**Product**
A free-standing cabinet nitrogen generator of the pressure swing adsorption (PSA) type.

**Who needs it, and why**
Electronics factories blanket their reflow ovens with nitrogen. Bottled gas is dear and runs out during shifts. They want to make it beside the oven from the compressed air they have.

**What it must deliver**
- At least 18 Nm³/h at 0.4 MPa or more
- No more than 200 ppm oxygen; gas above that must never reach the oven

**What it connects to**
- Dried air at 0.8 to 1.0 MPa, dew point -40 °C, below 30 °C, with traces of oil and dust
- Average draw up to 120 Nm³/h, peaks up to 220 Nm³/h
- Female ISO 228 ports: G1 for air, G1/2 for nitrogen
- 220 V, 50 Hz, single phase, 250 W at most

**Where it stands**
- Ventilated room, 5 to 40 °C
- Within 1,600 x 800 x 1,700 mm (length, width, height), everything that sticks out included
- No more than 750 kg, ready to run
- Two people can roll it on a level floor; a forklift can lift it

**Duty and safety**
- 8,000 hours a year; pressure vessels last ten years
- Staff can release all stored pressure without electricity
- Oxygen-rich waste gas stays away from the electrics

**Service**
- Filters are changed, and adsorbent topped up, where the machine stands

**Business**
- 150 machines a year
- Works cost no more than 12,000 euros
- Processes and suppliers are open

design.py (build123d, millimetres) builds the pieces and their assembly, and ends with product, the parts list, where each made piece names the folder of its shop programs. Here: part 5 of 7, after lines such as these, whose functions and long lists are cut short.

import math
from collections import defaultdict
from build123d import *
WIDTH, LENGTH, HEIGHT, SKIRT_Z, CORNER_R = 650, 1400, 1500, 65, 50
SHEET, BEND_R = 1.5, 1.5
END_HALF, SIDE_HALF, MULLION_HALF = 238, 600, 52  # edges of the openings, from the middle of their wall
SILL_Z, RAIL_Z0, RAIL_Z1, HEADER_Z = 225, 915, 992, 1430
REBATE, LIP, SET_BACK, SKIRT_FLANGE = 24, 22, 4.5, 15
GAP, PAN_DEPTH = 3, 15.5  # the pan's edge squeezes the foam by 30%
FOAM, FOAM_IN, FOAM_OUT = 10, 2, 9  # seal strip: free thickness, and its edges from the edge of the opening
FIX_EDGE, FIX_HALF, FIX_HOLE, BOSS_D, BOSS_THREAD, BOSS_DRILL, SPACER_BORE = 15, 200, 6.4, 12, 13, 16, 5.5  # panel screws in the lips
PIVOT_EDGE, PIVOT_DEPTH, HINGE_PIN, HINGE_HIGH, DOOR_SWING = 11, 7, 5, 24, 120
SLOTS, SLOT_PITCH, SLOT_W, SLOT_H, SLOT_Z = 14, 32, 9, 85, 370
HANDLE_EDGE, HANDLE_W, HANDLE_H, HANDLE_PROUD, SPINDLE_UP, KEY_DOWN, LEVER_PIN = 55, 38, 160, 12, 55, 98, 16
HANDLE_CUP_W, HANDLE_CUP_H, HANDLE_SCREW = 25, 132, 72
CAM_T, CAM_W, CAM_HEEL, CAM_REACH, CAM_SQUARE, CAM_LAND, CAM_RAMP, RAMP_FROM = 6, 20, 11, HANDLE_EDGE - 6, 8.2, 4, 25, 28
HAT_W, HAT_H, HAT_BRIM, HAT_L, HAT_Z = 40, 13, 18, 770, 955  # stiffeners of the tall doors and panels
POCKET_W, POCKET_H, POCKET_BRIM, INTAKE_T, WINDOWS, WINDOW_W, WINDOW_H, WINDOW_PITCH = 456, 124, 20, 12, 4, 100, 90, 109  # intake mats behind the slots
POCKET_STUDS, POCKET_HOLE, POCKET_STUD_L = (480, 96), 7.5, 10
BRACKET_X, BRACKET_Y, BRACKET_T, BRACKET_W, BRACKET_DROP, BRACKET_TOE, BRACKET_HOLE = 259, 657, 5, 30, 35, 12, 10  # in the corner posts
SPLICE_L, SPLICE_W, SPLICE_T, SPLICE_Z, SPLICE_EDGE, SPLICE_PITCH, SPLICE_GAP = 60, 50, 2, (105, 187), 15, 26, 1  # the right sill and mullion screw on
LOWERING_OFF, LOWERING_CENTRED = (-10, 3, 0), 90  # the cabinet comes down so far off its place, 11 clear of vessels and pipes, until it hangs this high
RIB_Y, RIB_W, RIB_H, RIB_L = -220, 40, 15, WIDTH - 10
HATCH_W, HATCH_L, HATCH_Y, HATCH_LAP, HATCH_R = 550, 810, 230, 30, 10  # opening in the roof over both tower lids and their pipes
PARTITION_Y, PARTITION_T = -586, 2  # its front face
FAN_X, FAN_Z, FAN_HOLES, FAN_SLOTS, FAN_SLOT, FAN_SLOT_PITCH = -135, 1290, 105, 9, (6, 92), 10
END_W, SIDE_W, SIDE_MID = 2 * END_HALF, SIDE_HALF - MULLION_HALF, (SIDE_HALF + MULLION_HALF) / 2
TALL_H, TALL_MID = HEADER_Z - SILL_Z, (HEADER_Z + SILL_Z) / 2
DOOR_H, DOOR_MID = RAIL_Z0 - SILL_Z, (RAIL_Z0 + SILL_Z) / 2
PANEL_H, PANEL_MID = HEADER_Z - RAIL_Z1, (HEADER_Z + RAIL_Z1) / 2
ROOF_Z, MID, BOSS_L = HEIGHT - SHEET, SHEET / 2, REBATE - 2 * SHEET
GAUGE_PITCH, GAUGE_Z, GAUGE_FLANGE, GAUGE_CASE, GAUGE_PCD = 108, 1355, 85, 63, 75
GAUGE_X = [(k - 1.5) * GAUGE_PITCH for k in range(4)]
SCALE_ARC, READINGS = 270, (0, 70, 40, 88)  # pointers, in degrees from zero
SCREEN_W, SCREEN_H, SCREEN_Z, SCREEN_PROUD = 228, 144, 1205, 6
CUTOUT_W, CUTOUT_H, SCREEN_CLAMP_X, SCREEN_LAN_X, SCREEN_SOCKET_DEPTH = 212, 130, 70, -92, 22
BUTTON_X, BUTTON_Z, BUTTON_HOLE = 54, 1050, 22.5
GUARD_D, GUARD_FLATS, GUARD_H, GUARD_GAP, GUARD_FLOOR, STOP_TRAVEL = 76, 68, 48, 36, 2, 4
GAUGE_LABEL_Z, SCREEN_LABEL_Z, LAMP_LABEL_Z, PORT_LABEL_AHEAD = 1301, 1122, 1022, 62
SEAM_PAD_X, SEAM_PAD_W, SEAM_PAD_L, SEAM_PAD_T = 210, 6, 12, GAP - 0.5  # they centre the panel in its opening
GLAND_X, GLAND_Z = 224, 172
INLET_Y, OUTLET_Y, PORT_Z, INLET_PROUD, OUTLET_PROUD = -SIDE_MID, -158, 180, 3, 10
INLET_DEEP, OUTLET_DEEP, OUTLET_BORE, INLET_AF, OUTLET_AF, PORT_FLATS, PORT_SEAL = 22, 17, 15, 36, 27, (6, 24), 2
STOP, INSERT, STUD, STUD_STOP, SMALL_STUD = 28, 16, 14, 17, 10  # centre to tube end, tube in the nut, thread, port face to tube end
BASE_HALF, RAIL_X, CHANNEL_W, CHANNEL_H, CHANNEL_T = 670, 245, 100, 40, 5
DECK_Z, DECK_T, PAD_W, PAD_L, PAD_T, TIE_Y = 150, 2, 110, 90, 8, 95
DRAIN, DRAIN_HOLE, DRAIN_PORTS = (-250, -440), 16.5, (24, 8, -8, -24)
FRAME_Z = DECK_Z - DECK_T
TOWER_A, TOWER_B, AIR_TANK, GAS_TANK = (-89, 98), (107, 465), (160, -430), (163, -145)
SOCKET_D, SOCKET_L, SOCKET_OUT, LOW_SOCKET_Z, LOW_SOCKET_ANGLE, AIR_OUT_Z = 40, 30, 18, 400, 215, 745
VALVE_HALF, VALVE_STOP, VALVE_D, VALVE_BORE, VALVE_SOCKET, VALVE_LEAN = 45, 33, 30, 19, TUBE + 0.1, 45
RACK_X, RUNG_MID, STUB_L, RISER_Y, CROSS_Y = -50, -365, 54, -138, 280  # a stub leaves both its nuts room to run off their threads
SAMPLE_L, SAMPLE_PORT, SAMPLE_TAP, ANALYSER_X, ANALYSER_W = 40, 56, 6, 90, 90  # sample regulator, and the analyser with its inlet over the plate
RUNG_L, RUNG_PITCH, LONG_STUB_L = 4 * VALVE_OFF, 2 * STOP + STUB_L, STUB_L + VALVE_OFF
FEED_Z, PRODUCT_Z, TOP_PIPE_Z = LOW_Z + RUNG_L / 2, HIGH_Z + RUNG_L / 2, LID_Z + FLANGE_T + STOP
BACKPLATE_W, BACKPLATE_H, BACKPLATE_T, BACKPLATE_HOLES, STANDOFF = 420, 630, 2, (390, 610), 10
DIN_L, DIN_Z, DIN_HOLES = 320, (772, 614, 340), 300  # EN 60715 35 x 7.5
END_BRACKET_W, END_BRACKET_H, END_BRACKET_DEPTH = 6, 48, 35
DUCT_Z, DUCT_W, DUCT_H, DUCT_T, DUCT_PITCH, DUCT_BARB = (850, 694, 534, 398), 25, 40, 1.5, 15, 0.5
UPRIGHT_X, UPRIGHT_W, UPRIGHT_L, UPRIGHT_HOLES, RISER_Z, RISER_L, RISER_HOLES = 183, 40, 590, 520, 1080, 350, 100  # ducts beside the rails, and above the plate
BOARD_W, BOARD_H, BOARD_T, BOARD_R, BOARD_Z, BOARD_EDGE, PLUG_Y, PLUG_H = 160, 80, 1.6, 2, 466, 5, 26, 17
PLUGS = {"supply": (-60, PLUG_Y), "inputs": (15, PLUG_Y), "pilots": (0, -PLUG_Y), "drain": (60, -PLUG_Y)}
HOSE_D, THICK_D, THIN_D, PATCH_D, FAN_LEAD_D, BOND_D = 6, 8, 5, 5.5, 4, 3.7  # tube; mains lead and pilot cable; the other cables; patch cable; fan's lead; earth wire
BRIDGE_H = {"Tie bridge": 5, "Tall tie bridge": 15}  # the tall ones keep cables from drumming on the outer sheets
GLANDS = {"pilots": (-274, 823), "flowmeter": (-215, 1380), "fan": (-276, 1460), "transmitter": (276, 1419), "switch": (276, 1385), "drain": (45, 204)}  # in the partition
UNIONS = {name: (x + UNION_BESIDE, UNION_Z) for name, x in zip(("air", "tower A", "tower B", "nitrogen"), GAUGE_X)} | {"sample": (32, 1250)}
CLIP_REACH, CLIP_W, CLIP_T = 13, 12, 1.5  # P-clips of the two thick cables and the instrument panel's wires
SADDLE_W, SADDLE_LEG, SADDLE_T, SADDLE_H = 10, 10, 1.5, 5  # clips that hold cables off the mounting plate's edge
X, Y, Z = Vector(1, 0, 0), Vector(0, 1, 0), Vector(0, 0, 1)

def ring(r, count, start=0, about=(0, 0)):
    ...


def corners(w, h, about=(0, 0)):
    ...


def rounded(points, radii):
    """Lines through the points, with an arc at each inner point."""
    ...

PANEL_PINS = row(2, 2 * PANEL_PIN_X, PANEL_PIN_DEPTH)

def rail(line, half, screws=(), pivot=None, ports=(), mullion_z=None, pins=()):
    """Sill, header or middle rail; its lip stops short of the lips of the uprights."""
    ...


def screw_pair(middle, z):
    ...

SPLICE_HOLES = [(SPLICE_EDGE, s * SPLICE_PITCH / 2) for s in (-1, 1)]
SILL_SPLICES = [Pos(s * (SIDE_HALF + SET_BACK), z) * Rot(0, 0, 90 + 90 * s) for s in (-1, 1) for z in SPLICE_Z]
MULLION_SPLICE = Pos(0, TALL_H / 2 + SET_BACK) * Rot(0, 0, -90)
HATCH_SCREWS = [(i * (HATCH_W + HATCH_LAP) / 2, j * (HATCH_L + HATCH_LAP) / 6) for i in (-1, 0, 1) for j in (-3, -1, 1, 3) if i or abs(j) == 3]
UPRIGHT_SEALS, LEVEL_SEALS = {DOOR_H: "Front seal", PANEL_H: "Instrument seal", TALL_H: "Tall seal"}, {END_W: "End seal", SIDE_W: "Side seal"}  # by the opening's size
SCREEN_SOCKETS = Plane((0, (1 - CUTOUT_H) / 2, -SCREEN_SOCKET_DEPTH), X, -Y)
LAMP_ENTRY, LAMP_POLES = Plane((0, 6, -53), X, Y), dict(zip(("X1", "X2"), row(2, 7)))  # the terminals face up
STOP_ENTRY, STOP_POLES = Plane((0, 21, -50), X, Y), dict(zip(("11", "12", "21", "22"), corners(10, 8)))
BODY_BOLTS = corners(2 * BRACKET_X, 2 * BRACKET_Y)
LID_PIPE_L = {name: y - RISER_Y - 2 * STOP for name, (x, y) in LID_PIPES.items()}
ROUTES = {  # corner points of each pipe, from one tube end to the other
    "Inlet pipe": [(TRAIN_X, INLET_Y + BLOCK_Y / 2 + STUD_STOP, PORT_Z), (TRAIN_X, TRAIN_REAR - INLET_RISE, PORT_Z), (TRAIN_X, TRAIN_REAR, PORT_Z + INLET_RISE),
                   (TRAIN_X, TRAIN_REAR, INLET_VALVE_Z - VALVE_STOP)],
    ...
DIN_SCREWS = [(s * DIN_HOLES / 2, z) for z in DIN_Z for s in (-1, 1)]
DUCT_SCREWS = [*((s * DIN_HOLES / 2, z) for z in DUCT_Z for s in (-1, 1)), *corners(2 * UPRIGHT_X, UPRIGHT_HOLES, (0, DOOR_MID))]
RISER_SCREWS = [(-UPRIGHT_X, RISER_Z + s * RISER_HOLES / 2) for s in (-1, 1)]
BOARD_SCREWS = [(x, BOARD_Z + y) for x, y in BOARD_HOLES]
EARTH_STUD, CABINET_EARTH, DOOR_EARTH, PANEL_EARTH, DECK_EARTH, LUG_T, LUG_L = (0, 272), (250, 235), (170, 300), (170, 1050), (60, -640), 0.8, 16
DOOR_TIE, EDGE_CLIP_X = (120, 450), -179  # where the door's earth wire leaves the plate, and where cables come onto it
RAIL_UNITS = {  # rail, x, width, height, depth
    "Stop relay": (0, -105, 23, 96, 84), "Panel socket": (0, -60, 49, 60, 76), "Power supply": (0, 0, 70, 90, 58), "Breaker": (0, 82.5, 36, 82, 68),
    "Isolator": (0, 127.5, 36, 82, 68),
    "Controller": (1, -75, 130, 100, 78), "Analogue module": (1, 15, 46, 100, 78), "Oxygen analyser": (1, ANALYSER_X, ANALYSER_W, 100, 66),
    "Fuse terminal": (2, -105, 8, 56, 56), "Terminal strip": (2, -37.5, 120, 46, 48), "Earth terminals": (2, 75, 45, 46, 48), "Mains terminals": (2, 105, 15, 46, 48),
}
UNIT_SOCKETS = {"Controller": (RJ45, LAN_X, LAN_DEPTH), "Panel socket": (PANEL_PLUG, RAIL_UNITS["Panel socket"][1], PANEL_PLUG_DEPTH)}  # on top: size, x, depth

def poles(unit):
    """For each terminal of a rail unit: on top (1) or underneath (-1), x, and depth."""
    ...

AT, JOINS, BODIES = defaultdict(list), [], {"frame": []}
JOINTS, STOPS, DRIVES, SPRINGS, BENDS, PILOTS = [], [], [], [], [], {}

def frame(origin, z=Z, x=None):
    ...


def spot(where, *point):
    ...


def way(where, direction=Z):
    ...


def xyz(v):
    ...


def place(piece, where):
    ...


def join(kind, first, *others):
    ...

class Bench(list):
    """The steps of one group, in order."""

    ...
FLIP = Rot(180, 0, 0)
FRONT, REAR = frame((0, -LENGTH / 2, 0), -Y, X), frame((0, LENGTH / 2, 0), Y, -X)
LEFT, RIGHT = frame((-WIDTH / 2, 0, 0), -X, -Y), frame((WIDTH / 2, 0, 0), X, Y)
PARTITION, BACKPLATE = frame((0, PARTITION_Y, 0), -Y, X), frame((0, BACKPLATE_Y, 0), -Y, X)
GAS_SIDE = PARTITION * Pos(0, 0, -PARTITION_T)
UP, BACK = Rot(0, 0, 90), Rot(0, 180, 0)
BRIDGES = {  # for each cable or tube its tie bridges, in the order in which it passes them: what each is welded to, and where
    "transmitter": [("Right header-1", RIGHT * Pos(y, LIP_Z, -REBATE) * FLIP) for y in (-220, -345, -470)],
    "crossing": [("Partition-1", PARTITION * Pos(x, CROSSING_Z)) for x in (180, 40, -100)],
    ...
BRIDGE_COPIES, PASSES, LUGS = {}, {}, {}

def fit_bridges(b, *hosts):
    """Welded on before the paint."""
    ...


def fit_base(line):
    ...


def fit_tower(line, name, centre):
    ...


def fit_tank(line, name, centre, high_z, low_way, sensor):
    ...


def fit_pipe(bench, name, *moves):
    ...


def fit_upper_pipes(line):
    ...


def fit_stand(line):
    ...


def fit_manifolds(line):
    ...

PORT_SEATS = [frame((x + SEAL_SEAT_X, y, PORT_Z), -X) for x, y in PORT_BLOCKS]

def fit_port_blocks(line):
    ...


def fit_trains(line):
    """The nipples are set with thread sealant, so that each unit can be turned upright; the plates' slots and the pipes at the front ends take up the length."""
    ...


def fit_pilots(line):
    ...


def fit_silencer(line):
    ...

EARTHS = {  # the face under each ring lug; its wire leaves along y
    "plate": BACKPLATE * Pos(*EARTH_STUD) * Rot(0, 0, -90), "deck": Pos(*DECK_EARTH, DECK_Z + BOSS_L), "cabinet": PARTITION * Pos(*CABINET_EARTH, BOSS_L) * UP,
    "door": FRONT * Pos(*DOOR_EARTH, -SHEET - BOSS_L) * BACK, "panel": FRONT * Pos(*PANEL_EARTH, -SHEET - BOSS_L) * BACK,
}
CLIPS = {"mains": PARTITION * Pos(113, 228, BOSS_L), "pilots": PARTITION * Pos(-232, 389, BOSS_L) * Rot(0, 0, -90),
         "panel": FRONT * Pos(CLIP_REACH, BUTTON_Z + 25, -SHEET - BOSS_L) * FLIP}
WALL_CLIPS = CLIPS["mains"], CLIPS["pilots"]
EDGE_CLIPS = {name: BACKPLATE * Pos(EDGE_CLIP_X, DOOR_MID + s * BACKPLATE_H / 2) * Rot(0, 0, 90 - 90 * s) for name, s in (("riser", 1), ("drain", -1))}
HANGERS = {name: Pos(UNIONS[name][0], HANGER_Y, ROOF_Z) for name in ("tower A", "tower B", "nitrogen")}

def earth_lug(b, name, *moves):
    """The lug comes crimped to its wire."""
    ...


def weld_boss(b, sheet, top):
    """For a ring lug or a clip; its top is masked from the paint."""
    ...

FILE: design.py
def fit_cabinet(line):
    for piece, out in (("Side floor seal", X), ("End floor seal", Y)):
        for side in (Rot(0, 0, 0), Rot(0, 0, 180)):
            join("glue", "Deck-1", line.put(piece, Pos(0, 0, DECK_Z) * side, Z * 5, way(side, out) * 100))
    b = Bench()
    roof = b.put("Roof", Pos(0, 0, ROOF_Z))
    join("press", roof, *b.several("Hatch nut", [Pos(x, HATCH_Y + y, ROOF_Z) * FLIP for x, y in HATCH_SCREWS]))
    join("weld", roof, b.insert("Roof rib", Pos(0, RIB_Y, ROOF_Z), -20))
    posts = {(end, side): b.insert(f"{end} {side} post", Pos(sx * WIDTH / 2, sy * LENGTH / 2) * Rot(0, 0, 90 + 90 * sy), -30)
             for end, sy in (("Front", -1), ("Rear", 1)) for side, sx in (("left", -1), ("right", 1))}
    join("weld", roof, *posts.values())
    for key, wall, pieces in (("Front", FRONT, ["End header", "Front rail", "Front sill"]), ("Rear", REAR, ["End header", "Rear sill"]),
                              ("left", LEFT, ["Left header", "Left sill"]), ("right", RIGHT, ["Right header"])):
        rails = [b.insert(piece, wall) for piece in pieces]
        join("weld", roof, rails[0])
        for corner, upright in posts.items():
            if key in corner:
                join("weld", upright, *rails)
        if key == "Rear":
            for lip, z in zip(rails, (HEADER_Z - FIX_EDGE, SILL_Z + FIX_EDGE)):
                join("press", lip, *b.several("Rear nut", [wall * Pos(*p, -REBATE) * FLIP for p in screw_pair(0, z)]))
        if key == "left":
            join("weld", b.insert("Mullion", wall * Pos(0, TALL_MID)), *rails)
    splices = [RIGHT * where for where in (*SILL_SPLICES, Pos(0, TALL_MID) * MULLION_SPLICE)]
    hosts = [*(posts[end, "right"] for end in ("Front", "Rear") for z in SPLICE_Z), "Right header-1"]
    for k, (host, where) in enumerate(zip(hosts, splices), 1):
        splice = Bench()
        plate = splice.put("Splice plate", where * Pos(0, 0, -SHEET))
        join("press", plate, *splice.several("Splice nut", [where * Pos(*p, -SHEET - SPLICE_T) * FLIP for p in SPLICE_HOLES]))
        b.group(f"splice {k}", splice, -X * 40)
        join("weld", host, plate)
    wall = Bench()
    partition = wall.put("Partition", PARTITION)
    join("press", partition, *wall.several("Plate standoff", [PARTITION * Pos(*p, -PARTITION_T) for p in corners(*BACKPLATE_HOLES, (0, DOOR_MID))], -15))
    join("press", partition, *wall.several("Riser nut", [PARTITION * Pos(*p, -PARTITION_T) * FLIP for p in RISER_SCREWS]))
    for top in (EARTHS["cabinet"], *WALL_CLIPS):
        weld_boss(wall, partition, top)
    fit_bridges(wall, partition)
    b.group("partition", wall, Y * 60, -Z * 1500)
    join("weld", partition, posts["Front", "left"], posts["Front", "right"])
    for x, y in BODY_BOLTS:
        join("weld", upright_at(x, y, DECK_Z), b.put("Body bracket", Pos(x, y, DECK_Z) * Rot(0, 0, 180 * (y > 0)), Y * math.copysign(20, -y), -Z * 120))
    join("weld", roof, *b.several("Cable hanger", list(HANGERS.values()), -40))
    fit_bridges(b, "Left header-1", "Right header-1", "Rear left post-1")
    line.group("cabinet", b, Z * LOWERING_CENTRED, Vector(LOWERING_OFF), Z * HEIGHT)
    for x, y in BODY_BOLTS:
        line.put("Body bolt", Pos(x, y, DECK_Z + BRACKET_T), Z * 120, X * math.copysign(60, -x), Y * math.copysign(80, y))
    b = Bench()
    join("weld", b.put("Right sill", RIGHT), b.insert("Right mullion", RIGHT * Pos(0, TALL_MID)))
    line.group("right frame", b, X * 60)
    line.several("Splice screw", [where * Pos(*p) for where in splices for p in SPLICE_HOLES])
    for piece, seat in zip(("Air inlet", "Nitrogen outlet"), PORT_SEATS):
        line.insert(piece, seat * Pos(0, 0, PORT_SEAL), 170)
    line.insert("Cable gland", FRONT * Pos(GLAND_X, GLAND_Z))
    line.put("Gland nut", FRONT * Pos(GLAND_X, GLAND_Z, -SHEET) * FLIP, Y * 26, Z * 120 - X * 50, -Y * 80)


def fit_passes(line):
    """Each cable passes the partition in a gland, and each tube by a bulkhead union; their nuts are in front."""
    for name, (x, z) in (GLANDS | UNIONS).items():
        piece, lock = ("Bulkhead union", "Union nut") if name in UNIONS else ("Cable gland", "Gland nut") if name == "pilots" else ("Small gland", "Small gland nut")
        rise, door = min(max(z, SILL_Z + 35), HEADER_Z - 70) - z, X * (-WIDTH if name in ("pilots", "fan", "drain") else WIDTH)
        PASSES[name] = line.put(piece, GAS_SIDE * Pos(x, z) * FLIP, Y * (32 if name in UNIONS else 20), *([Z * rise] if rise else []), door)
        line.put(lock, PARTITION * Pos(x, z), -Y * 30, Vector(-x, 0, (PANEL_MID if z > RAIL_Z1 else DOOR_MID) - z), -Y * 120)


DUCTS = {"Wire duct": [BACKPLATE * Pos(0, z) for z in DUCT_Z], "Upright duct": [BACKPLATE * Pos(s * UPRIGHT_X, DOOR_MID) * UP for s in (-1, 1)],
         "Riser duct": [PARTITION * Pos(-UPRIGHT_X, RISER_Z) * UP]}


def fit_lids(line, piece, numbers, *onward, **words):
    for k, lid in zip(numbers, line.move([place(f"{piece} lid", DUCTS[piece][k - 1]) for k in numbers], -Y * 10, *onward, **words)):
        join("snap", f"{piece}-{k}", lid)


SAMPLE_INLET = BACKPLATE * frame((ANALYSER_X + ANALYSER_W / 2, DIN_Z[1], SAMPLE_PORT), X, Y)
RISER_WAY = Z * (PANEL_MID - RISER_Z), -Y * 180


def fit_electrics(line):
    b = Bench()
    plate = b.put("Mounting plate", BACKPLATE * Pos(0, DOOR_MID))
    join("press", plate, *b.several("Board standoff", [BACKPLATE * Pos(*p, -BACKPLATE_T) for p in BOARD_SCREWS], -15))
    join("press", plate, b.insert("Earth nut", BACKPLATE * Pos(*EARTH_STUD, -BACKPLATE_T) * FLIP))
    join("press", plate, *b.several("Rail nut", [BACKPLATE * Pos(*p, -BACKPLATE_T) * FLIP for p in (*DIN_SCREWS, *DUCT_SCREWS)]))
    rails = b.several("DIN rail", [BACKPLATE * Pos(0, z) for z in DIN_Z])
    b.several("Rail screw", [BACKPLATE * Pos(*p, 1) for p in DIN_SCREWS], 60)
    for k, z in enumerate(DIN_Z):
        units = [(piece, x, w) for piece, (on, x, w, *size) in RAIL_UNITS.items() if on == k]
        first, last = (("End bracket", x + s * (w + END_BRACKET_W) / 2) for s, (piece, x, w) in ((-1, units[0]), (1, units[-1])))
        for piece, x, *size in (first, *units, last):
            join("clamp", rails[k], b.put(piece, BACKPLATE * Pos(x, z), X * DIN_L))  # each clips on and off from the front
    b.put("Pilot elbow", SAMPLE_INLET, X * 6, -Y * 50)
    for piece in ("Wire duct", "Upright duct"):
        b.several(piece, DUCTS[piece], 10)
    b.several("Rail screw", [BACKPLATE * Pos(*p, DUCT_T) for p in DUCT_SCREWS], 180)
    b.insert("Driver board", BACKPLATE * Pos(0, BOARD_Z, STANDOFF - BACKPLATE_T), 100)
    b.several("Board screw", [BACKPLATE * Pos(*p, STANDOFF - BACKPLATE_T + BOARD_T) for p in BOARD_SCREWS], 100)
    for where in EDGE_CLIPS.values():
        join("clamp", plate, b.put("Edge clip", where, way(where, Y) * 20))
    earth_lug(b, "plate")  # the plate is now wired, on the bench
    line.group("mounting plate", b, -Y * 200)
    line.several("Plate screw", [BACKPLATE * Pos(*p) for p in corners(*BACKPLATE_HOLES, (0, DOOR_MID))], 150)
    line.put("Riser duct", *DUCTS["Riser duct"], -Y * 10, *RISER_WAY)
    line.several("Rail screw", [PARTITION * Pos(*p, DUCT_T) for p in RISER_SCREWS], 180)
    earth_lug(line, "deck")
    earth_lug(line, "cabinet", -Y * 45, Z * 60 - X * 60, -Y * 100)
    for piece, height in (("Cord clip", 0), ("Clip screw", 2 * CLIP_T)):  # the cables from the gas side are now laid
        line.move([place(piece, where * Pos(0, 0, height)) for where in WALL_CLIPS], -Y * 45, Z * 60 + X * 60, -Y * 100)
    fit_lids(line, "Wire duct", (1, 2, 3), -Y * 120)
    fit_lids(line, "Upright duct", (1,), -Y * 120)
    fit_lids(line, "Riser duct", (1,), *RISER_WAY)


def stiffen(b, panel, opening):
    """A hat section, spot welded up the middle."""
    rib = b.insert("Panel stiffener", opening * Pos(0, HAT_Z - TALL_MID, -SHEET), -30)
    join("weld", panel, rib)
    return rib


def fit_intake(b, leaf, opening):
    at = opening * Pos(0, SLOT_Z - TALL_MID, -SHEET)
    over = lambda height: [at * Pos(*p, -height) * FLIP for p in corners(*POCKET_STUDS)]
    studs, pocket = b.several("Pocket stud", over(0)), b.insert("Mat pocket", at, -30)
    nuts = b.several("Pocket nut", over(SHEET))
    mat = b.put("Intake mat", at, Z * (POCKET_H + 5), way(at) * -30)
    join("weld", leaf, *studs)
    join("rests", mat, pocket)
    return *studs, pocket, *nuts, mat


def upright_at(x, y, z):
    return ("Right mullion-1" if x > 0 else "Mullion-1") if abs(y) < SIDE_MID else f"{'Rear' if y > 0 else 'Front'} {'right' if x > 0 else 'left'} post-1"


def rail_at(x, y, z):
    if abs(y) < SIDE_HALF:
        return f"{'Right' if x > 0 else 'Left'} {'header' if z > TALL_MID else 'sill'}-1"
    return f"End header-{1 + (y > 0)}" if z > PANEL_MID else "Front rail-1" if z > DOOR_MID else f"{'Rear' if y > 0 else 'Front'} sill-1"


def fit_seal(line, opening, w, h):
    """Four strips, each stuck to its own lip and butted at the corners: left, right, bottom, top."""
    lips, inset, strips = opening * Pos(0, 0, SHEET - REBATE), (FOAM_IN + FOAM_OUT) / 2, []
    uprights, levels = [lips * Pos(s * (w / 2 - inset), 0) * Rot(0, 0, 90) for s in (-1, 1)], [lips * Pos(0, s * (h / 2 - inset)) for s in (-1, 1)]
    for piece, places, lip in ((UPRIGHT_SEALS[h], uprights, upright_at), (LEVEL_SEALS[w], levels, rail_at)):
        for where, strip in zip(places, line.several(piece, places)):
            join("glue", lip(*spot(where)), strip)
            strips.append(strip)
    return strips


def bosses(b, panel, opening, points):
    """Tapped bosses welded into a panel; gives the places of their screws."""
    join("weld", panel, *b.several("Panel boss", [opening * Pos(*p, SHEET - REBATE) for p in points], -30))
    return [opening * Pos(*p, -REBATE) * FLIP for p in points]


def fit_instruments(line):
    """The panel is offered up tilted, its two pins go into the header, and its foot swings in; two screws hold that, just inside the front door."""
    b, opening = Bench(), FRONT * Pos(0, PANEL_MID)
    panel = b.put("Instrument panel", opening)
    top = PANEL_H / 2 - GAP
    join("weld", panel, *b.several("Panel pin", [opening * frame((x, top - SHEET, -depth), Y) for x, depth in PANEL_PINS], -15))
    screws = bosses(b, panel, opening, screw_pair(0, FIX_EDGE - PANEL_H / 2))
    for edge in (-Y, Y):
        flange = opening * frame(edge * (PANEL_H / 2 - GAP) - Z * SEAM_PAD_L / 2, edge)
        join("weld", panel, *b.several("Seam pad", [flange * Pos(s * SEAM_PAD_X, 0) for s in (-1, 1)]))
    for seat in (EARTHS["panel"], CLIPS["panel"]):
        weld_boss(b, panel, seat)
    earth_lug(b, "panel")
    b.insert("Cord clip", CLIPS["panel"])
    b.insert("Clip screw", CLIPS["panel"] * Pos(0, 0, 2 * CLIP_T))
    for name, x, reading in zip(("air", "tower A", "tower B", "nitrogen"), GAUGE_X, READINGS):
        at, name = FRONT * Pos(x, GAUGE_Z), f"{name} gauge"
        unit = b.move([*(place(f"Gauge {piece}", at) for piece in ("case", "dial", "window")), place("Gauge pointer", at * Rot(0, 0, 90 + SCALE_ARC / 2 - reading))], -Y * 50)
        b.several("Gauge screw", [at * Pos(*p, 2.5) for p in ring(GAUGE_PCD / 2, 3, 90)])
        b.several("Gauge nut", [at * Rot(0, 0, 120 * k) * Pos(0, GAUGE_PCD / 2, -SHEET) * FLIP for k in range(3)], 40)
        b.insert("Supply elbow", at * Pos(0, 0, -34) * FLIP * UP)
        BODIES[name] = unit[3:]
        JOINTS.append({"name": name, "type": "hinge", "on": "frame", "moves": name, "at": xyz(spot(at)), "axis": [0, 1, 0], "range": [-reading, SCALE_ARC - reading], "holds_by": "load"})
    at = FRONT * Pos(0, SCREEN_Z)
    b.move([place("Screen housing", at), place("Screen glass", at)], -Y * 50)
    for turn in (0, 180):
        b.move([place("Screen clamp", at * Rot(0, 0, turn) * Pos(s * SCREEN_CLAMP_X, CUTOUT_H / 2 + 5.5)) for s in (-1, 1)], Z * (5 if turn == 0 else -5), Y * 70)
    lamp, stop = (FRONT * Pos(s * BUTTON_X, BUTTON_Z) for s in (-1, 1))
    b.insert("Alarm lamp", lamp, 60)
    b.insert("Stop guard", stop)
    body, mushroom = b.move([place("Stop body", stop), place("Stop mushroom", stop)], -Y * 80)
    b.several("Button nut", [p * Pos(0, 0, -SHEET) * FLIP for p in (lamp, stop)], 60)
    join("clamp", body, b.insert("Stop contacts", stop, -30))
    BODIES["stop button"] = [mushroom]
    JOINTS.append({"name": "stop button", "type": "slide", "on": "frame", "moves": "stop button", "at": xyz(spot(stop, 0, 0, 8)), "axis": [0, 1, 0],
                   "range": [0, STOP_TRAVEL], "holds_by": [body, mushroom]})
    labels = [*((x, GAUGE_LABEL_Z) for x in GAUGE_X), (0, SCREEN_LABEL_Z), (-BUTTON_X, LAMP_LABEL_Z)]
    join("glue", panel, *b.several("Label", [FRONT * Pos(*p) for p in labels], 50))
    fit_seal(line, opening, END_W, PANEL_H)
    line.group("instrument panel", b, -Z * 8, -Y * 100, turn={"at": xyz(spot(opening, 0, top, 0)), "axis": [-1, 0, 0], "angle": 3})
    open_door = {copy: [END_W, -END_HALF, 0] for part in ("door", "latch", "lever") for copy in BODIES[f"front {part}"]}
    line.move([place("Panel screw", screw) for screw in screws], Y * 12, Z * (DOOR_MID - PANEL_MID), -Y * 100, aside=open_door)
    for piece in ("Wire duct", "Upright duct"):  # the last of each takes the earth wires of door and panel
        fit_lids(line, piece, (len(DUCTS[piece]),), -Y * 120, aside=open_door)

def fit_panels(line):
    for side, opening in (("Left", LEFT * Pos(-SIDE_MID, TALL_MID)), ("Right", RIGHT * Pos(SIDE_MID, TALL_MID))):
        b = Bench()
        panel = b.put("Side panel", opening)
        stiffen(b, panel, opening)
        screws = bosses(b, panel, opening, corners(2 * FIX_HALF, TALL_H - 2 * FIX_EDGE))
        fit_seal(line, opening, SIDE_W, TALL_H)
        line.group(f"{side.lower()} panel", b, way(opening) * 40)
        for screw in sorted(screws, key=lambda s: spot(s).Y):  # reached through the open back
            at, inward = spot(screw), way(screw)
            line.put("Panel screw", screw, inward * 12, Y * (BRACKET_Y - at.Y), inward * 100, Z * math.copysign(25, TALL_MID - at.Z), Y * 80)
    join("glue", "Left sill-1", *line.several("Label", [LEFT * Pos(PORT_LABEL_AHEAD - y, PORT_Z) for y in (INLET_Y, OUTLET_Y)]))
    b, opening, fan = Bench(), REAR * Pos(0, TALL_MID), REAR * Pos(-FAN_X, FAN_Z)
    points, inside = corners(2 * FIX_HALF, TALL_H - 2 * FIX_EDGE), fan * Pos(0, 0, -SHEET) * FLIP
    panel = b.put("Rear panel", opening)
    stiffen(b, panel, opening)
    join("weld", panel, *b.several("Panel spacer", [opening * Pos(*p, SHEET - REBATE) for p in points], -30))
    fit_bridges(b, panel)
    case, rotor = b.move([place("Fan frame", inside), place("Fan rotor", inside)], -Y * 40)
    b.several("Fan screw", [fan * Pos(*p) for p in corners(FAN_HOLES, FAN_HOLES)], 40)
    b.insert("Fan guard", inside * Pos(0, 0, 25))
    b.several("Fan nut", [inside * Pos(*p, 27) for p in corners(FAN_HOLES, FAN_HOLES)])
    BODIES["fan"] = [rotor]
    JOINTS.append({"name": "fan", "type": "hinge", "on": "frame", "moves": "fan", "at": xyz(spot(inside, 0, 0, 13)), "axis": [0, 1, 0]})
    DRIVES.append({"joint": "fan", "by": [case, rotor], "rated": 0.01, "peak": 0.02, "speed": 15000, "brake": False})
    fit_seal(line, opening, END_W, TALL_H)
    line.group("rear panel", b, Y * 60)
    line.several("Rear screw", [opening * Pos(*p) for p in points], 40)


def fit_hatch(line):
    b, seat = Bench(), Pos(0, HATCH_Y, HEIGHT)
    join("weld", b.put("Roof hatch", seat), b.insert("Panel stiffener", seat, -30))
    line.group("roof hatch", b, Z * 40)
    line.several("Hatch screw", [seat * Pos(*p, SHEET) for p in HATCH_SCREWS])


def fit_door(line, side, opening, w, h, hand):
    """hand: 1 if the hinges are on the right, seen from outside."""
    b, name, out = Bench(), f"{side.lower()} door", way(opening)
    pivot, handle = opening * Pos(hand * (w / 2 - PIVOT_EDGE), 0, -PIVOT_DEPTH), opening * Pos(hand * (HANDLE_EDGE - w / 2), SPINDLE_UP)
    leaf = b.put(f"{side} door", opening)
    blocks = [pivot * Pos(0, s * (h / 2 - 2 * GAP - HINGE_HIGH / 2)) for s in (-1, 1)]
    moving = b.several("Hinge block", blocks, -20)
    join("weld", leaf, *moving)
    if side == "Front":
        moving += [weld_boss(b, leaf, EARTHS["door"]), *fit_bridges(b, leaf), *earth_lug(b, "door")]
    else:
        moving += [stiffen(b, leaf, opening), *fit_intake(b, leaf, opening)]
    housing, spindle, lever, key = b.move([place(piece, handle) for piece in ("Handle housing", "Handle spindle", "Handle lever", "Lock face")], out * 40)
    moving += b.several("Handle screw", [handle * Pos(0, s * HANDLE_SCREW - SPINDLE_UP, -SHEET) * FLIP for s in (-1, 1)])
    moving += b.several("Hinge set screw", [p * Pos(0, 0, -HINGE_PIN / 2 - 6) * FLIP for p in blocks])  # tightened once the pins are in
    for block, screw in zip(moving, moving[-2:]):
        join("glue", block, screw)  # thread locker
    strips = fit_seal(line, opening, w, h)
    BENDS.extend([strip, leaf] for strip in strips)  # the door's heel presses the foam aside as it swings
    BENDS.extend([strip, block] for block, level in zip(moving, strips[2:]) for strip in (strips[hand > 0], level))
    line.group(name, b, out * 50)

    def reach(where, rise=0):
        """The way behind the shut door to the next opening, whose panel is still off."""
        at = spot(where) + Z * rise
        return [Z * (PANEL_MID - at.Z), out * 90] if side == "Front" else [Z * (HEADER_Z - 75 - at.Z), Y * (SIDE_MID - at.Y), out * 90]

    across = way(opening, X * hand)
    line.put("Hinge washer", pivot * Pos(0, -h / 2) * Rot(-90, 0, 0), out * 20)
    for s in (-1, 1):
        pin = pivot * Pos(0, s * (h / 2 + 6)) * Rot(90 * s, 0, 0)
        moving.append(line.put("Hinge pin", pin, Z * -40 * s, across * -30, out * -21, *reach(pin, -40 * s)))
    up, *onward = reach(handle)
    off_lip = [across * 56, out * (CAM_T - 0.5)]
    past_lip = {"Front": [up, across * 56], "Left": [*off_lip, across * 100, up], "Right": [*off_lip, up]}[side]
    cam = line.put("Latch cam", handle * Pos(0, 0, -REBATE) * Rot(0, 0, 90 + 90 * hand), out * -CAM_T, *past_lip, *onward)
    washer = line.put("Cam washer", handle * Pos(0, 0, -REBATE - CAM_T) * FLIP, out * -3, *reach(handle))
    screw = line.put("Panel screw", handle * Pos(0, 0, -REBATE - CAM_T - 1.2) * FLIP, out * -11, up, out * 8, *onward)
    turn, lift = f"{side.lower()} latch", f"{side.lower()} lever"
    BODIES.update({name: [leaf, housing, *moving], turn: [spindle, cam, washer, screw], lift: [lever, key]})
    JOINTS.extend([
        {"name": name, "type": "hinge", "on": "frame", "moves": name, "at": xyz(spot(pivot)), "axis": [0, 0, hand], "range": [0, DOOR_SWING],
         "after": {lift: 30, turn: 90}, "holds_by": "hand"},
        {"name": turn, "type": "hinge", "on": name, "moves": turn, "at": xyz(spot(handle)), "axis": xyz(out * hand), "range": [0, 90], "after": {lift: 30},
         "holds_by": [housing, spindle]},  # the folded lever's lock barrel, sunk in the housing, keeps it from turning
        {"name": lift, "type": "hinge", "on": turn, "moves": lift, "at": xyz(spot(handle, 0, 0, LEVER_PIN)), "axis": xyz(way(handle, -X)), "range": [0, 30],
         "holds_by": [spindle, lever]}])  # the lock's catch in the housing keeps it folded


def grip_tubes():
    """Each cutting ring bites the tube that ends in its fitting."""
    ends = [(f"{name}-1", Vector(*points[k])) for name, points in ROUTES.items() for k in (0, -1)]
    for name, length in (("Short stub", STUB_L), ("Vent nozzle", STUB_L), ("Feed nozzle", STUB_L), ("Long stub", LONG_STUB_L), ("Equaliser nozzle", LONG_STUB_L),
                         *LID_PIPE_L.items()):
        ends += [(f"{name}-{k}", spot(where, 0, 0, z)) for k, where in enumerate(AT[name], 1) for z in (0, length)]
    stops = {"Union tee": [X * STOP, X * -STOP, Z * STOP], "Union elbow": [X * STOP, Z * STOP], "Stud elbow": [(X + Z) * STOP],
             "Stud connector": [Z * STUD_STOP], "Ball valve": [X * VALVE_STOP, X * -VALVE_STOP]}
    for name, points in stops.items():
        for k, where in enumerate(AT[name], 1):
            for point in (spot(where, *p) for p in points):
                join("crimp", f"{name}-{k}", next(tube for tube, end in ends if (end - point).length < 0.1))  # only the ring stays on the tube: the nut can be undone


def fit_machine():
    line = Bench()
    fit_base(line)
    line.insert("Drain collector", Pos(*DRAIN, DECK_Z))
    line.insert("Gland nut", Pos(*DRAIN, FRAME_Z - CHANNEL_T) * FLIP, 50)
    fit_tower(line, "tower B", TOWER_B)
    fit_pipe(line, "Lower pipe B", -Y * 200, Z * 100)
    fit_tower(line, "tower A", TOWER_A)
    fit_pipe(line, "Lower pipe A", -Y * 250, Z * 100)
    fit_tank(line, "Nitrogen tank", GAS_TANK, PRODUCT_Z, Z, "Pressure transmitter")
    fit_tank(line, "Air tank", AIR_TANK, AIR_OUT_Z, -Z, "Pressure switch")
    fit_upper_pipes(line)
    fit_port_blocks(line)
    fit_stand(line)
    fit_manifolds(line)
    fit_trains(line)
    fit_pilots(line)
    fit_silencer(line)
    fit_cabinet(line)
    fit_passes(line)
    fit_electrics(line)
    fit_door(line, "Front", FRONT * Pos(0, DOOR_MID), END_W, DOOR_H, 1)
    fit_door(line, "Left", LEFT * Pos(SIDE_MID, TALL_MID), SIDE_W, TALL_H, -1)
    fit_door(line, "Right", RIGHT * Pos(-SIDE_MID, TALL_MID), SIDE_W, TALL_H, 1)
    fit_instruments(line)
    fit_panels(line)
    fit_hatch(line)
    grip_tubes()
    return line


# ---------------------------------------------------------------- wiring and small tubes

HARNESSES = []
STANDS = {"ferrule": 5, "M12": 40, "RJ45": 22, "pluggable": 10, "JST": 2.8, "Mini-Fit": 11}  # from a socket's mouth to where the free length starts
ANGLED = 24, 7.5  # the same for an angled M12 plug: out, and aside
PLATE_TOP = DOOR_MID + BACKPLATE_H / 2
WIRE_DEPTH, CABLE_DEPTH = 18, 30  # in the ducts the plate's own wires lie below, and what comes from outside above them
WIRE_R, CABLE_R, FREE_R = 12, 30, 120  # bends of wires and cables dressed by hand, and of what finds its own curve
LIVE, NEUTRAL, EARTH, BOND = "1.5 mm2 brown", "1.5 mm2 blue", "1.5 mm2 green-yellow", "2.5 mm2 green-yellow"
PLUS, MINUS, SIGNAL, STOP_LOOP = "0.75 mm2 red", "0.75 mm2 black", "0.5 mm2 white", "0.5 mm2 violet"


class Harness(dict):
    """The ends, holds, runs and wires of one harness, which is laid after the named step."""

    def __init__(self, name, after):
        super().__init__(name=name, after=after, ends={}, holds={}, runs=[], wires=[], cables=[])
        self.at = {}
        HARNESSES.append(self)

    def add(self, kind, name, start, **words):
        self[kind][name] = {word: xyz(v) if isinstance(v, Vector) else v for word, v in words.items()}
        self.at[name] = start
        return name

    def end(self, name, by, at, out, **words):
        start = at + out * ANGLED[0] + words["exit"] * ANGLED[1] if "exit" in words else at + out * STANDS.get(by.split()[0], 0)
        return self.add("ends", name, start, by=by, at=at, out=out, **words)

    def inline(self, name, by, at, along):
        return self.add("ends", name, at, by=by, at=at, along=along)

    def ferrules(self, name, on, pins, out, **words):
        return self.end(name, "ferrule", sum(pins.values(), Vector()) / len(pins), out, on=on, pins={pin: xyz(at) for pin, at in pins.items()}, **words)

    def terminals(self, unit, *names, **words):
        """Neighbouring terminals of a rail unit."""
        rail, middle, w, h, depth = RAIL_UNITS[unit]
        places = [poles(unit)[name] for name in names]
        pins = {name: on_plate(x, DIN_Z[rail] + side * h / 2, z) for name, (side, x, z) in zip(names, places)}
        return self.ferrules(f"{unit} {names[0]}", f"{unit}-1", pins, Z * places[0][0], **words)

    def board(self, plug):
        x, y = PLUGS[plug]
        ref = f"J{list(PLUGS).index(plug) + 1}"
        return self.add("ends", ref, on_plate(x, BOARD_Z + y, STANDOFF - BACKPLATE_T + BOARD_T + PLUG_H), board="Driver board-1", ref=ref)

    def lug(self, name):
        return self.end(name, "ring M5", spot(EARTHS[name], 0, LUG_L, 2), way(EARTHS[name], Y), on=LUGS[name].replace("lug", "screw"), drawn=LUGS[name])

    def hold(self, at, along, **words):
        """Without words, a loose breakout."""
        return self.add("holds", f"h{len(self['holds']) + 1}", at, at=at, along=along, **words)

    def bridges(self, name, d):
        fitted = [(BRIDGE_COPIES[name, k], where) for k, (host, where) in enumerate(BRIDGES[name])]
        return [self.hold(spot(where, 0, 0, BRIDGE_H[copy.split("-")[0]] + d / 2), way(where, X), tie=copy) for copy, where in fitted]

    def clip(self, name):
        return self.hold(spot(CLIPS[name], -CLIP_REACH, 0, CLIP_T + THICK_D / 2), way(CLIPS[name], Y), by=f"Cord clip-{list(CLIPS).index(name) + 1}")

    def edge_clip(self, name, d):
        return self.hold(spot(EDGE_CLIPS[name], 0, (SADDLE_T - SADDLE_LEG) / 2, SADDLE_H + d / 2), Z, tie=f"Edge clip-{list(EDGE_CLIPS).index(name) + 1}")

    def gland(self, name):
        return self.hold(spot(GAS_SIDE, *GLANDS[name], -15), Y, by=PASSES[name])

    def run(self, *way, r=FREE_R, **words):
        """Ends and holds, and between them the corners round which it is led. A free length is that of this way, bent at radius r."""
        stops = [k for k, stop in enumerate(way) if isinstance(stop, str)]
        for i, j in zip(stops, stops[1:]):
            points = [self.at[way[i]], *(Vector(*p) for p in way[i + 1:j]), self.at[way[j]]]
            edges = rounded(points, bend_radii(points, r))
            led = [[round(c, 1) for c in arc @ k] for arc in edges[1::2] for k in (0.1, 0.5, 0.9)]
            self["runs"].append({"via": [way[i], math.ceil(sum(edge.length for edge in edges) - 0.01), *led, way[j]]} | in_duct(edges) | words)

    def wire(self, net, start, end, size, amps=0):
        self["wires"].append([net, start, end, size, amps])

    def cable(self, kind, d, start, end, *cores, **words):
        self["cables"].append({"kind": kind, "d": d, "from": start, "to": end} | ({"cores": cores} if cores else {}) | words)

    def stripped(self, kind, d, start, end, mm2, cores):
        """A cable whose cores go on from the end of its jacket; for each: net, pin at the start, terminal, colour, amps."""
        self.cable(kind, d, start, end, *([net, pin, pin, colour, amps] for net, pin, terminal, colour, amps in cores))
        for net, pin, terminal, colour, amps in cores:
            self.wire(net, f"{end}.{pin}", terminal, f"{mm2} mm2 {colour}", amps)


def bend_radii(points, r):
    """At each corner r, or what its two legs leave room for."""
    legs = [b - a for a, b in zip(points, points[1:])]
    takes = [0, *(math.tan(math.radians(a.get_angle(b)) / 2) for a, b in zip(legs, legs[1:])), 0]
    room = [0.99 * leg.length / (a + b) for leg, a, b in zip(legs, takes, takes[1:]) if a + b]
    return [min(r, a, b) for a, b in zip(room, room[1:])]


def in_duct(edges):
    """The duct in which most of a long run lies."""
    longest = max(edges, key=lambda edge: edge.length)
    if longest.length > max(80, sum(edge.length for edge in edges) / 2):
        for (piece, places), length in zip(DUCTS.items(), (DIN_L, UPRIGHT_L, RISER_L)):
            for k, where in enumerate(places, 1):
                along, across, depth = spot(where.inverse(), *longest @ 0.5)
                if abs(along) < length / 2 and abs(across) < UPRIGHT_W / 2 and 0 < depth < DUCT_H:
                    return {"in": f"{piece}-{k}"}
    return {}


def on_plate(x, z, depth=CABLE_DEPTH):
    return spot(BACKPLATE, x, z, depth)


def on_partition(x, z, depth):
    return spot(PARTITION, x, z, depth)


# On the mounting plate: mains in the ducts to the right, 24 V and signals in those to the left. Net, from, to, wire, amps.

MAINS_WIRES = [
    ("L", "Mains terminals.L1", "Isolator.1", LIVE, 1), ("N", "Mains terminals.N1", "Isolator.3", NEUTRAL, 1),
    ("L2", "Breaker.2", "Power supply.L", LIVE, 1), ("N2", "Breaker.4", "Power supply.N", NEUTRAL, 1), ("PE", "Earth terminals.E8", "Power supply.PE", EARTH, 0),
]
ISOLATOR_WIRES = [("L1", "Isolator.2", "Breaker.1", LIVE, 1), ("N1", "Isolator.4", "Breaker.3", NEUTRAL, 1)]
PANEL_WIRES = [  # by the nine pins of the panel socket: net, terminal on the plate, terminal on the instrument panel, wire, amps
    ("S11", "Stop relay.S11", "stop.11", STOP_LOOP, 0.05), ("S12", "Stop relay.S12", "stop.12", STOP_LOOP, 0.05),
    ("S21", "Stop relay.S21", "stop.21", STOP_LOOP, 0.05), ("S22", "Stop relay.S22", "stop.22", STOP_LOOP, 0.05),
    ("ALARM", "Controller.Q13", "lamp.X1", SIGNAL, 0.02), ("GND", "Terminal strip.M9", "lamp.X2", MINUS, 0.02),
    ("+24V", "Terminal strip.P8", "screen.1", PLUS, 0.25), ("GND", "Terminal strip.M10", "screen.2", MINUS, 0.25),
    ("PE", "Earth terminals.E3", "screen.3", "0.75 mm2 green-yellow", 0),
]
CONTROL_WIRES = [
    ("+24V", "Power supply.V+", "Terminal strip.P1", "1.5 mm2 red", 3), ("GND", "Power supply.V-", "Terminal strip.M1", "1.5 mm2 black", 3),
    ("GND>PE", "Terminal strip.M12", "Earth terminals.E1", EARTH, 0), ("PE", "Earth terminals.E2", "Controller.FE", EARTH, 0),
    ("+24V", "Terminal strip.P2", "Controller.L+", PLUS, 0.5), ("GND", "Terminal strip.M2", "Controller.M", MINUS, 0.5),
    ("+24V", "Terminal strip.P3", "Controller.2L+", PLUS, 0.15), ("GND", "Terminal strip.M3", "Controller.2M", MINUS, 0.15),
    ("GND", "Terminal strip.M4", "Controller.1M", MINUS, 0.02),
    ("+24V", "Terminal strip.P4", "Analogue module.L+", PLUS, 0.15), ("GND", "Terminal strip.M5", "Analogue module.M", MINUS, 0.15),
    ("+24V", "Terminal strip.P5", "Oxygen analyser.L+", PLUS, 0.42), ("GND", "Terminal strip.M6", "Oxygen analyser.M", MINUS, 0.42),
    ("+24V", "Terminal strip.P6", "Stop relay.A1", PLUS, 0.1), ("GND", "Terminal strip.M7", "Stop relay.A2", MINUS, 0.1),
    ("+24V", "Terminal strip.P7", "Stop relay.13", PLUS, 1.2), ("VIN", "Stop relay.14", "supply.1", PLUS, 1.2), ("GND", "Terminal strip.M8", "supply.2", MINUS, 1.2),
    ("+24V", "Terminal strip.P9", "Fuse terminal.1", PLUS, 0.21),
    ("SAFE", "Stop relay.Y32", "Controller.I1", SIGNAL, 0.01), ("RESET", "Controller.Q14", "Stop relay.S34", SIGNAL, 0.01),
    *((f"IN{k}", f"Controller.Q{k}", f"inputs.{k}", SIGNAL, 0.01) for k in range(1, 13)), ("GND", "Controller.3M", "inputs.13", "0.5 mm2 black", 0.1),
    *((net, terminal, f"Panel socket.{k}", size, amps) for k, (net, terminal, far, size, amps) in enumerate(PANEL_WIRES, 1)),
]
OXYGEN_WIRES = [("O2+", "Oxygen analyser.I+", "Analogue module.I4", SIGNAL, 0.02), ("O2-", "Oxygen analyser.I-", "Analogue module.M4", "0.5 mm2 grey", 0.02)]


def slot_of(terminal):
    """The duct, and the slot in it, by which a wire reaches this terminal."""
    unit, pin = terminal.split(".")
    if unit in PLUGS:
        x, z = PLUGS[unit][0], BOARD_Z + PLUGS[unit][1]
    else:
        side, x, depth = poles(unit)[pin]
        z = DIN_Z[RAIL_UNITS[unit][0]] + side * DUCT_W
    return min(DUCT_Z, key=lambda height: abs(height - z)), DUCT_PITCH * round(x / DUCT_PITCH), unit


def drop(h, terminals, along):
    """From a point in a level duct, out by a slot and into neighbouring terminals, or in a bow into a plug of the driver board."""
    z, x, unit = slot_of(terminals[0])
    if unit in PLUGS:
        end, s = h.board(unit), math.copysign(1, BOARD_Z - z)
        return [(x, along.Y, along.Z), on_plate(x, z + s * 21, 27), on_plate(x, z + s * 23, 56), on_plate(x, h.at[end].Z, 56), end]
    return [(x, along.Y, along.Z), h.terminals(unit, *(pin for pin in poles(unit) if f"{unit}.{pin}" in terminals))]


def wire_plate(name, wires, side, depth=WIRE_DEPTH, **words):
    """Single wires with ferrules, along the level ducts and the left (-1) or right (1) upright; those of up to three terminals abreast share a slot."""
    h, taps, pins, arms = Harness(name, "Earth screw-1"), defaultdict(list), {}, []
    words |= {"r": WIRE_R, "dressed": True}
    for net, *pair, size, amps in wires:
        for here, there in (pair, pair[::-1]):
            (z, x, unit), (far_z, far_x, far_unit) = slot_of(here), slot_of(there)
            toward = math.copysign(1, far_x - x) if far_z == z and far_x != x else side
            taps[z, x + toward * DUCT_PITCH, x, unit].append(here)  # it leaves the bundle one slot before its own
    for z in sorted({tap[0] for tap in taps}):
        mine = sorted((tap for tap in taps if tap[0] == z), key=lambda tap: -side * tap[1])
        drops = {tap: drop(h, taps[tap], on_plate(0, z, depth)) for tap in mine}
        pins |= {terminal: f"{drops[tap][-1]}.{terminal.split('.')[1]}" for tap in mine for terminal in taps[tap]}
        start = drops[mine.pop(0)][::-1] if len(mine) == len(taps) else [on_plate(side * (UPRIGHT_X - 2), z, depth)]
        forks = {x: h.hold(on_plate(x, z, depth), X) for x in dict.fromkeys(tap[1] for tap in mine[:-1])}
        for tap in mine[:-1]:
            h.run(forks[tap[1]], *drops[tap], **words)
        arms.append([*start, *forks.values(), *drops[mine[-1]]])
    forks = [h.hold(arm[0] - Z * DUCT_W, Z) for arm in arms[1:-1]]
    for fork, arm in zip(forks, arms[1:]):
        h.run(fork, *arm, **words)
    h.run(*arms[0][::-1], *forks, *(arms[-1] if arms[1:] else []), **words)
    for net, start, end, size, amps in wires:
        h.wire(net, pins[start], pins[end], size, amps)


def wire_mains_lead():
    """The installer's lead is drawn from the gland's mouth on. Its earth core is the longest, and so the last to pull out."""
    h, gland = Harness("Mains lead", "Clip screw-1"), FRONT * Pos(GLAND_X, GLAND_Z)
    supply, clip = h.end("mains supply", "open", spot(gland, 0, 0, 17), Y), h.clip("mains")
    strip, line, earth = h.inline("jacket", "strip", h.at[clip] + Z * 15, Z), h.terminals("Mains terminals", "N", "L"), h.terminals("Earth terminals", "PE")
    h.run(supply, h.hold(spot(gland, 0, 0, 4), Y, by="Cable gland-1"), spot(gland, 0, 0, -50), (h.at[clip].X, h.at[clip].Y, GLAND_Z), clip, strip)
    h.run(strip, line)
    h.run(strip, h.at[strip] + Z * 12, h.at[earth] - X * 15 - Z * 32, h.at[earth] - Z * 12, earth, r=WIRE_R, dressed=True)
    h.stripped("3x1.5 H05VV-F mains cable", THICK_D, supply, strip, 1.5,
               [("L", "1", f"{line}.L", "brown", 1), ("N", "2", f"{line}.N", "blue", 1), ("PE", "3", f"{earth}.PE", "green-yellow", 0)])


def wire_bonds():
    """Plate, deck, cabinet, front door and instrument panel each have a wire of their own to the earth terminals."""
    for name, pole, after in (("plate", "E10", "Earth screw-1"), ("deck", "E12", "Earth screw-2")):
        h = Harness(f"{name.title()} earth", after)
        lug, terminal = h.lug(name), h.terminals("Earth terminals", pole)
        corner = h.at[lug] + (X * (h.at[terminal] - h.at[lug]).X if name == "plate" else Y * (WIRE_R + BOND_D))
        h.run(lug, corner, terminal, r=WIRE_R, dressed=True)
        h.wire("PE", f"{terminal}.{pole}", f"{lug}.1", BOND)
    h, x, z, lane, earths = Harness("Cabinet earths", "@instrument panel"), DOOR_TIE[0], DUCT_Z[-1], UPRIGHT_X + 4, ("E4", "E5", "E6")
    terminal, (door, panel, cabinet) = h.terminals("Earth terminals", *earths), (h.lug(name) for name in ("door", "panel", "cabinet"))
    to_door, to_upright = (h.hold(on_plate(fork, z), X) for fork in (x - DUCT_PITCH, lane - DUCT_W))
    tie, (leaf,), (wall,) = h.hold(on_plate(*DOOR_TIE, BOND_D / 2), Z, tie="Mounting plate-1"), h.bridges("door earth", BOND_D), h.bridges("panel earth", BOND_D)
    h.run(terminal, on_plate(h.at[terminal].X, z), to_door, to_upright, on_plate(lane, z), on_plate(lane, PLATE_TOP), h.at[wall] - Z * 35, wall, r=WIRE_R, dressed=True)
    h.run(to_upright, on_plate(lane, z), on_plate(lane, DOOR_MID - UPRIGHT_L / 2), (lane, h.at[cabinet].Y, h.at[cabinet].Z), cabinet, r=WIRE_R, dressed=True)
    h.run(to_door, on_plate(x, z), h.at[tie] - Z * 14, tie, r=WIRE_R, dressed=True)
    h.run(tie, h.at[tie] + Z * 53, h.at[leaf] + Z * 113, leaf, cover="spiral")  # an arch, which flattens as the door opens
    h.run(leaf, h.at[leaf] - Z * 15, h.at[door] + Z * 15, door)
    h.run(wall, h.at[wall] + Z * 150, h.at[panel] + Z * 85, panel)  # slack to draw the panel forward
    for pole, lug in zip(earths, (door, panel, cabinet)):
        h.wire("PE", f"{terminal}.{pole}", f"{lug}.1", f"{BOND} flex")


def wire_instruments():
    """The panel is wired on the bench, and plugs into the plate through the front door."""
    h, sockets = Harness("Instrument panel", "Stop contacts-1"), FRONT * Pos(0, SCREEN_Z) * SCREEN_SOCKETS.location
    top = lambda unit: on_plate(UNIT_SOCKETS[unit][1], DIN_Z[RAIL_UNITS[unit][0]] + RAIL_UNITS[unit][3] / 2, UNIT_SOCKETS[unit][2])
    clip, plug = h.clip("panel"), h.end("plug", "pluggable 5.08 9", top("Panel socket"), Z, on="Panel socket-1", row=X, after="@instrument panel")
    h.run(h.end("screen", "pluggable 5.08 3", spot(sockets), -Z, on="Screen housing-1", row=X), h.at["screen"] - Z * 15, h.at[clip] + Z * 15, clip)
    for name, on, x, entry, pins in (("lamp", "Alarm lamp-1", -BUTTON_X, LAMP_ENTRY, LAMP_POLES), ("stop", "Stop contacts-1", BUTTON_X, STOP_ENTRY, STOP_POLES)):
        end = h.ferrules(name, on, {pin: spot(FRONT * Pos(x, BUTTON_Z) * entry.location, *p) for pin, p in pins.items()}, Z)
        h.run(end, *((h.at[k].X, h.at[k].Y, BUTTON_Z + 65) for k in (end, clip)), clip, r=22, dressed=True)
    h.run(clip, h.at[clip] - Z * 25, h.at[clip] + (-20, 55, -115), h.at[plug] + Z * 40, plug, cover="spiral")  # clear of the front rail's lips
    for k, (net, near, terminal, size, amps) in enumerate(PANEL_WIRES, 1):
        h.wire(net, f"{plug}.{k}", terminal, size, amps)
    h = Harness("Screen link", "Riser duct lid-1")
    start, (tie,) = h.end("controller", "RJ45", top("Controller"), Z, on="Controller-1", row=X), h.bridges("patch", PATCH_D)
    end = h.end("screen", "RJ45", spot(sockets, SCREEN_LAN_X, 0), -Z, on="Screen housing-1", row=X)
    h.run(start, h.at[start] + Z * 190, h.at[tie] - Z * 25, tie)
    h.run(tie, h.at[tie] + Z * 120, h.at[end] + (-50, 35, 0), h.at[end] + (-50, 30, -52), h.at[end] - Z * 52, end)  # slack to draw the panel forward
    h.cable("Cat6 patch cable", PATCH_D, start, end, amps=0.01)


SENSORS = {  # the rail unit that reads it, and for each core: net, pin of the M12 plug, terminal, colour, amps
    "switch": ("Controller", [("S+", "1", "S+", "brown", 0.01), ("AIR", "4", "I18", "black", 0.01)]),
    "flowmeter": ("Analogue module", [("U1", "1", "U1", "brown", 0.06), ("FLOW", "2", "I1", "white", 0.02), ("GND", "3", "M1", "blue", 0.06), ("SCREEN", "shell", "S1", "grey", 0)]),
    "transmitter": ("Analogue module", [("U2", "1", "U2", "brown", 0.02), ("PRESSURE", "2", "I2", "white", 0.02), ("SCREEN", "shell", "S2", "grey", 0)]),
}
FAN_CORES = [("FAN", "1", "Fuse terminal", "2", "red"), ("GND", "2", "Terminal strip", "M13", "black")]
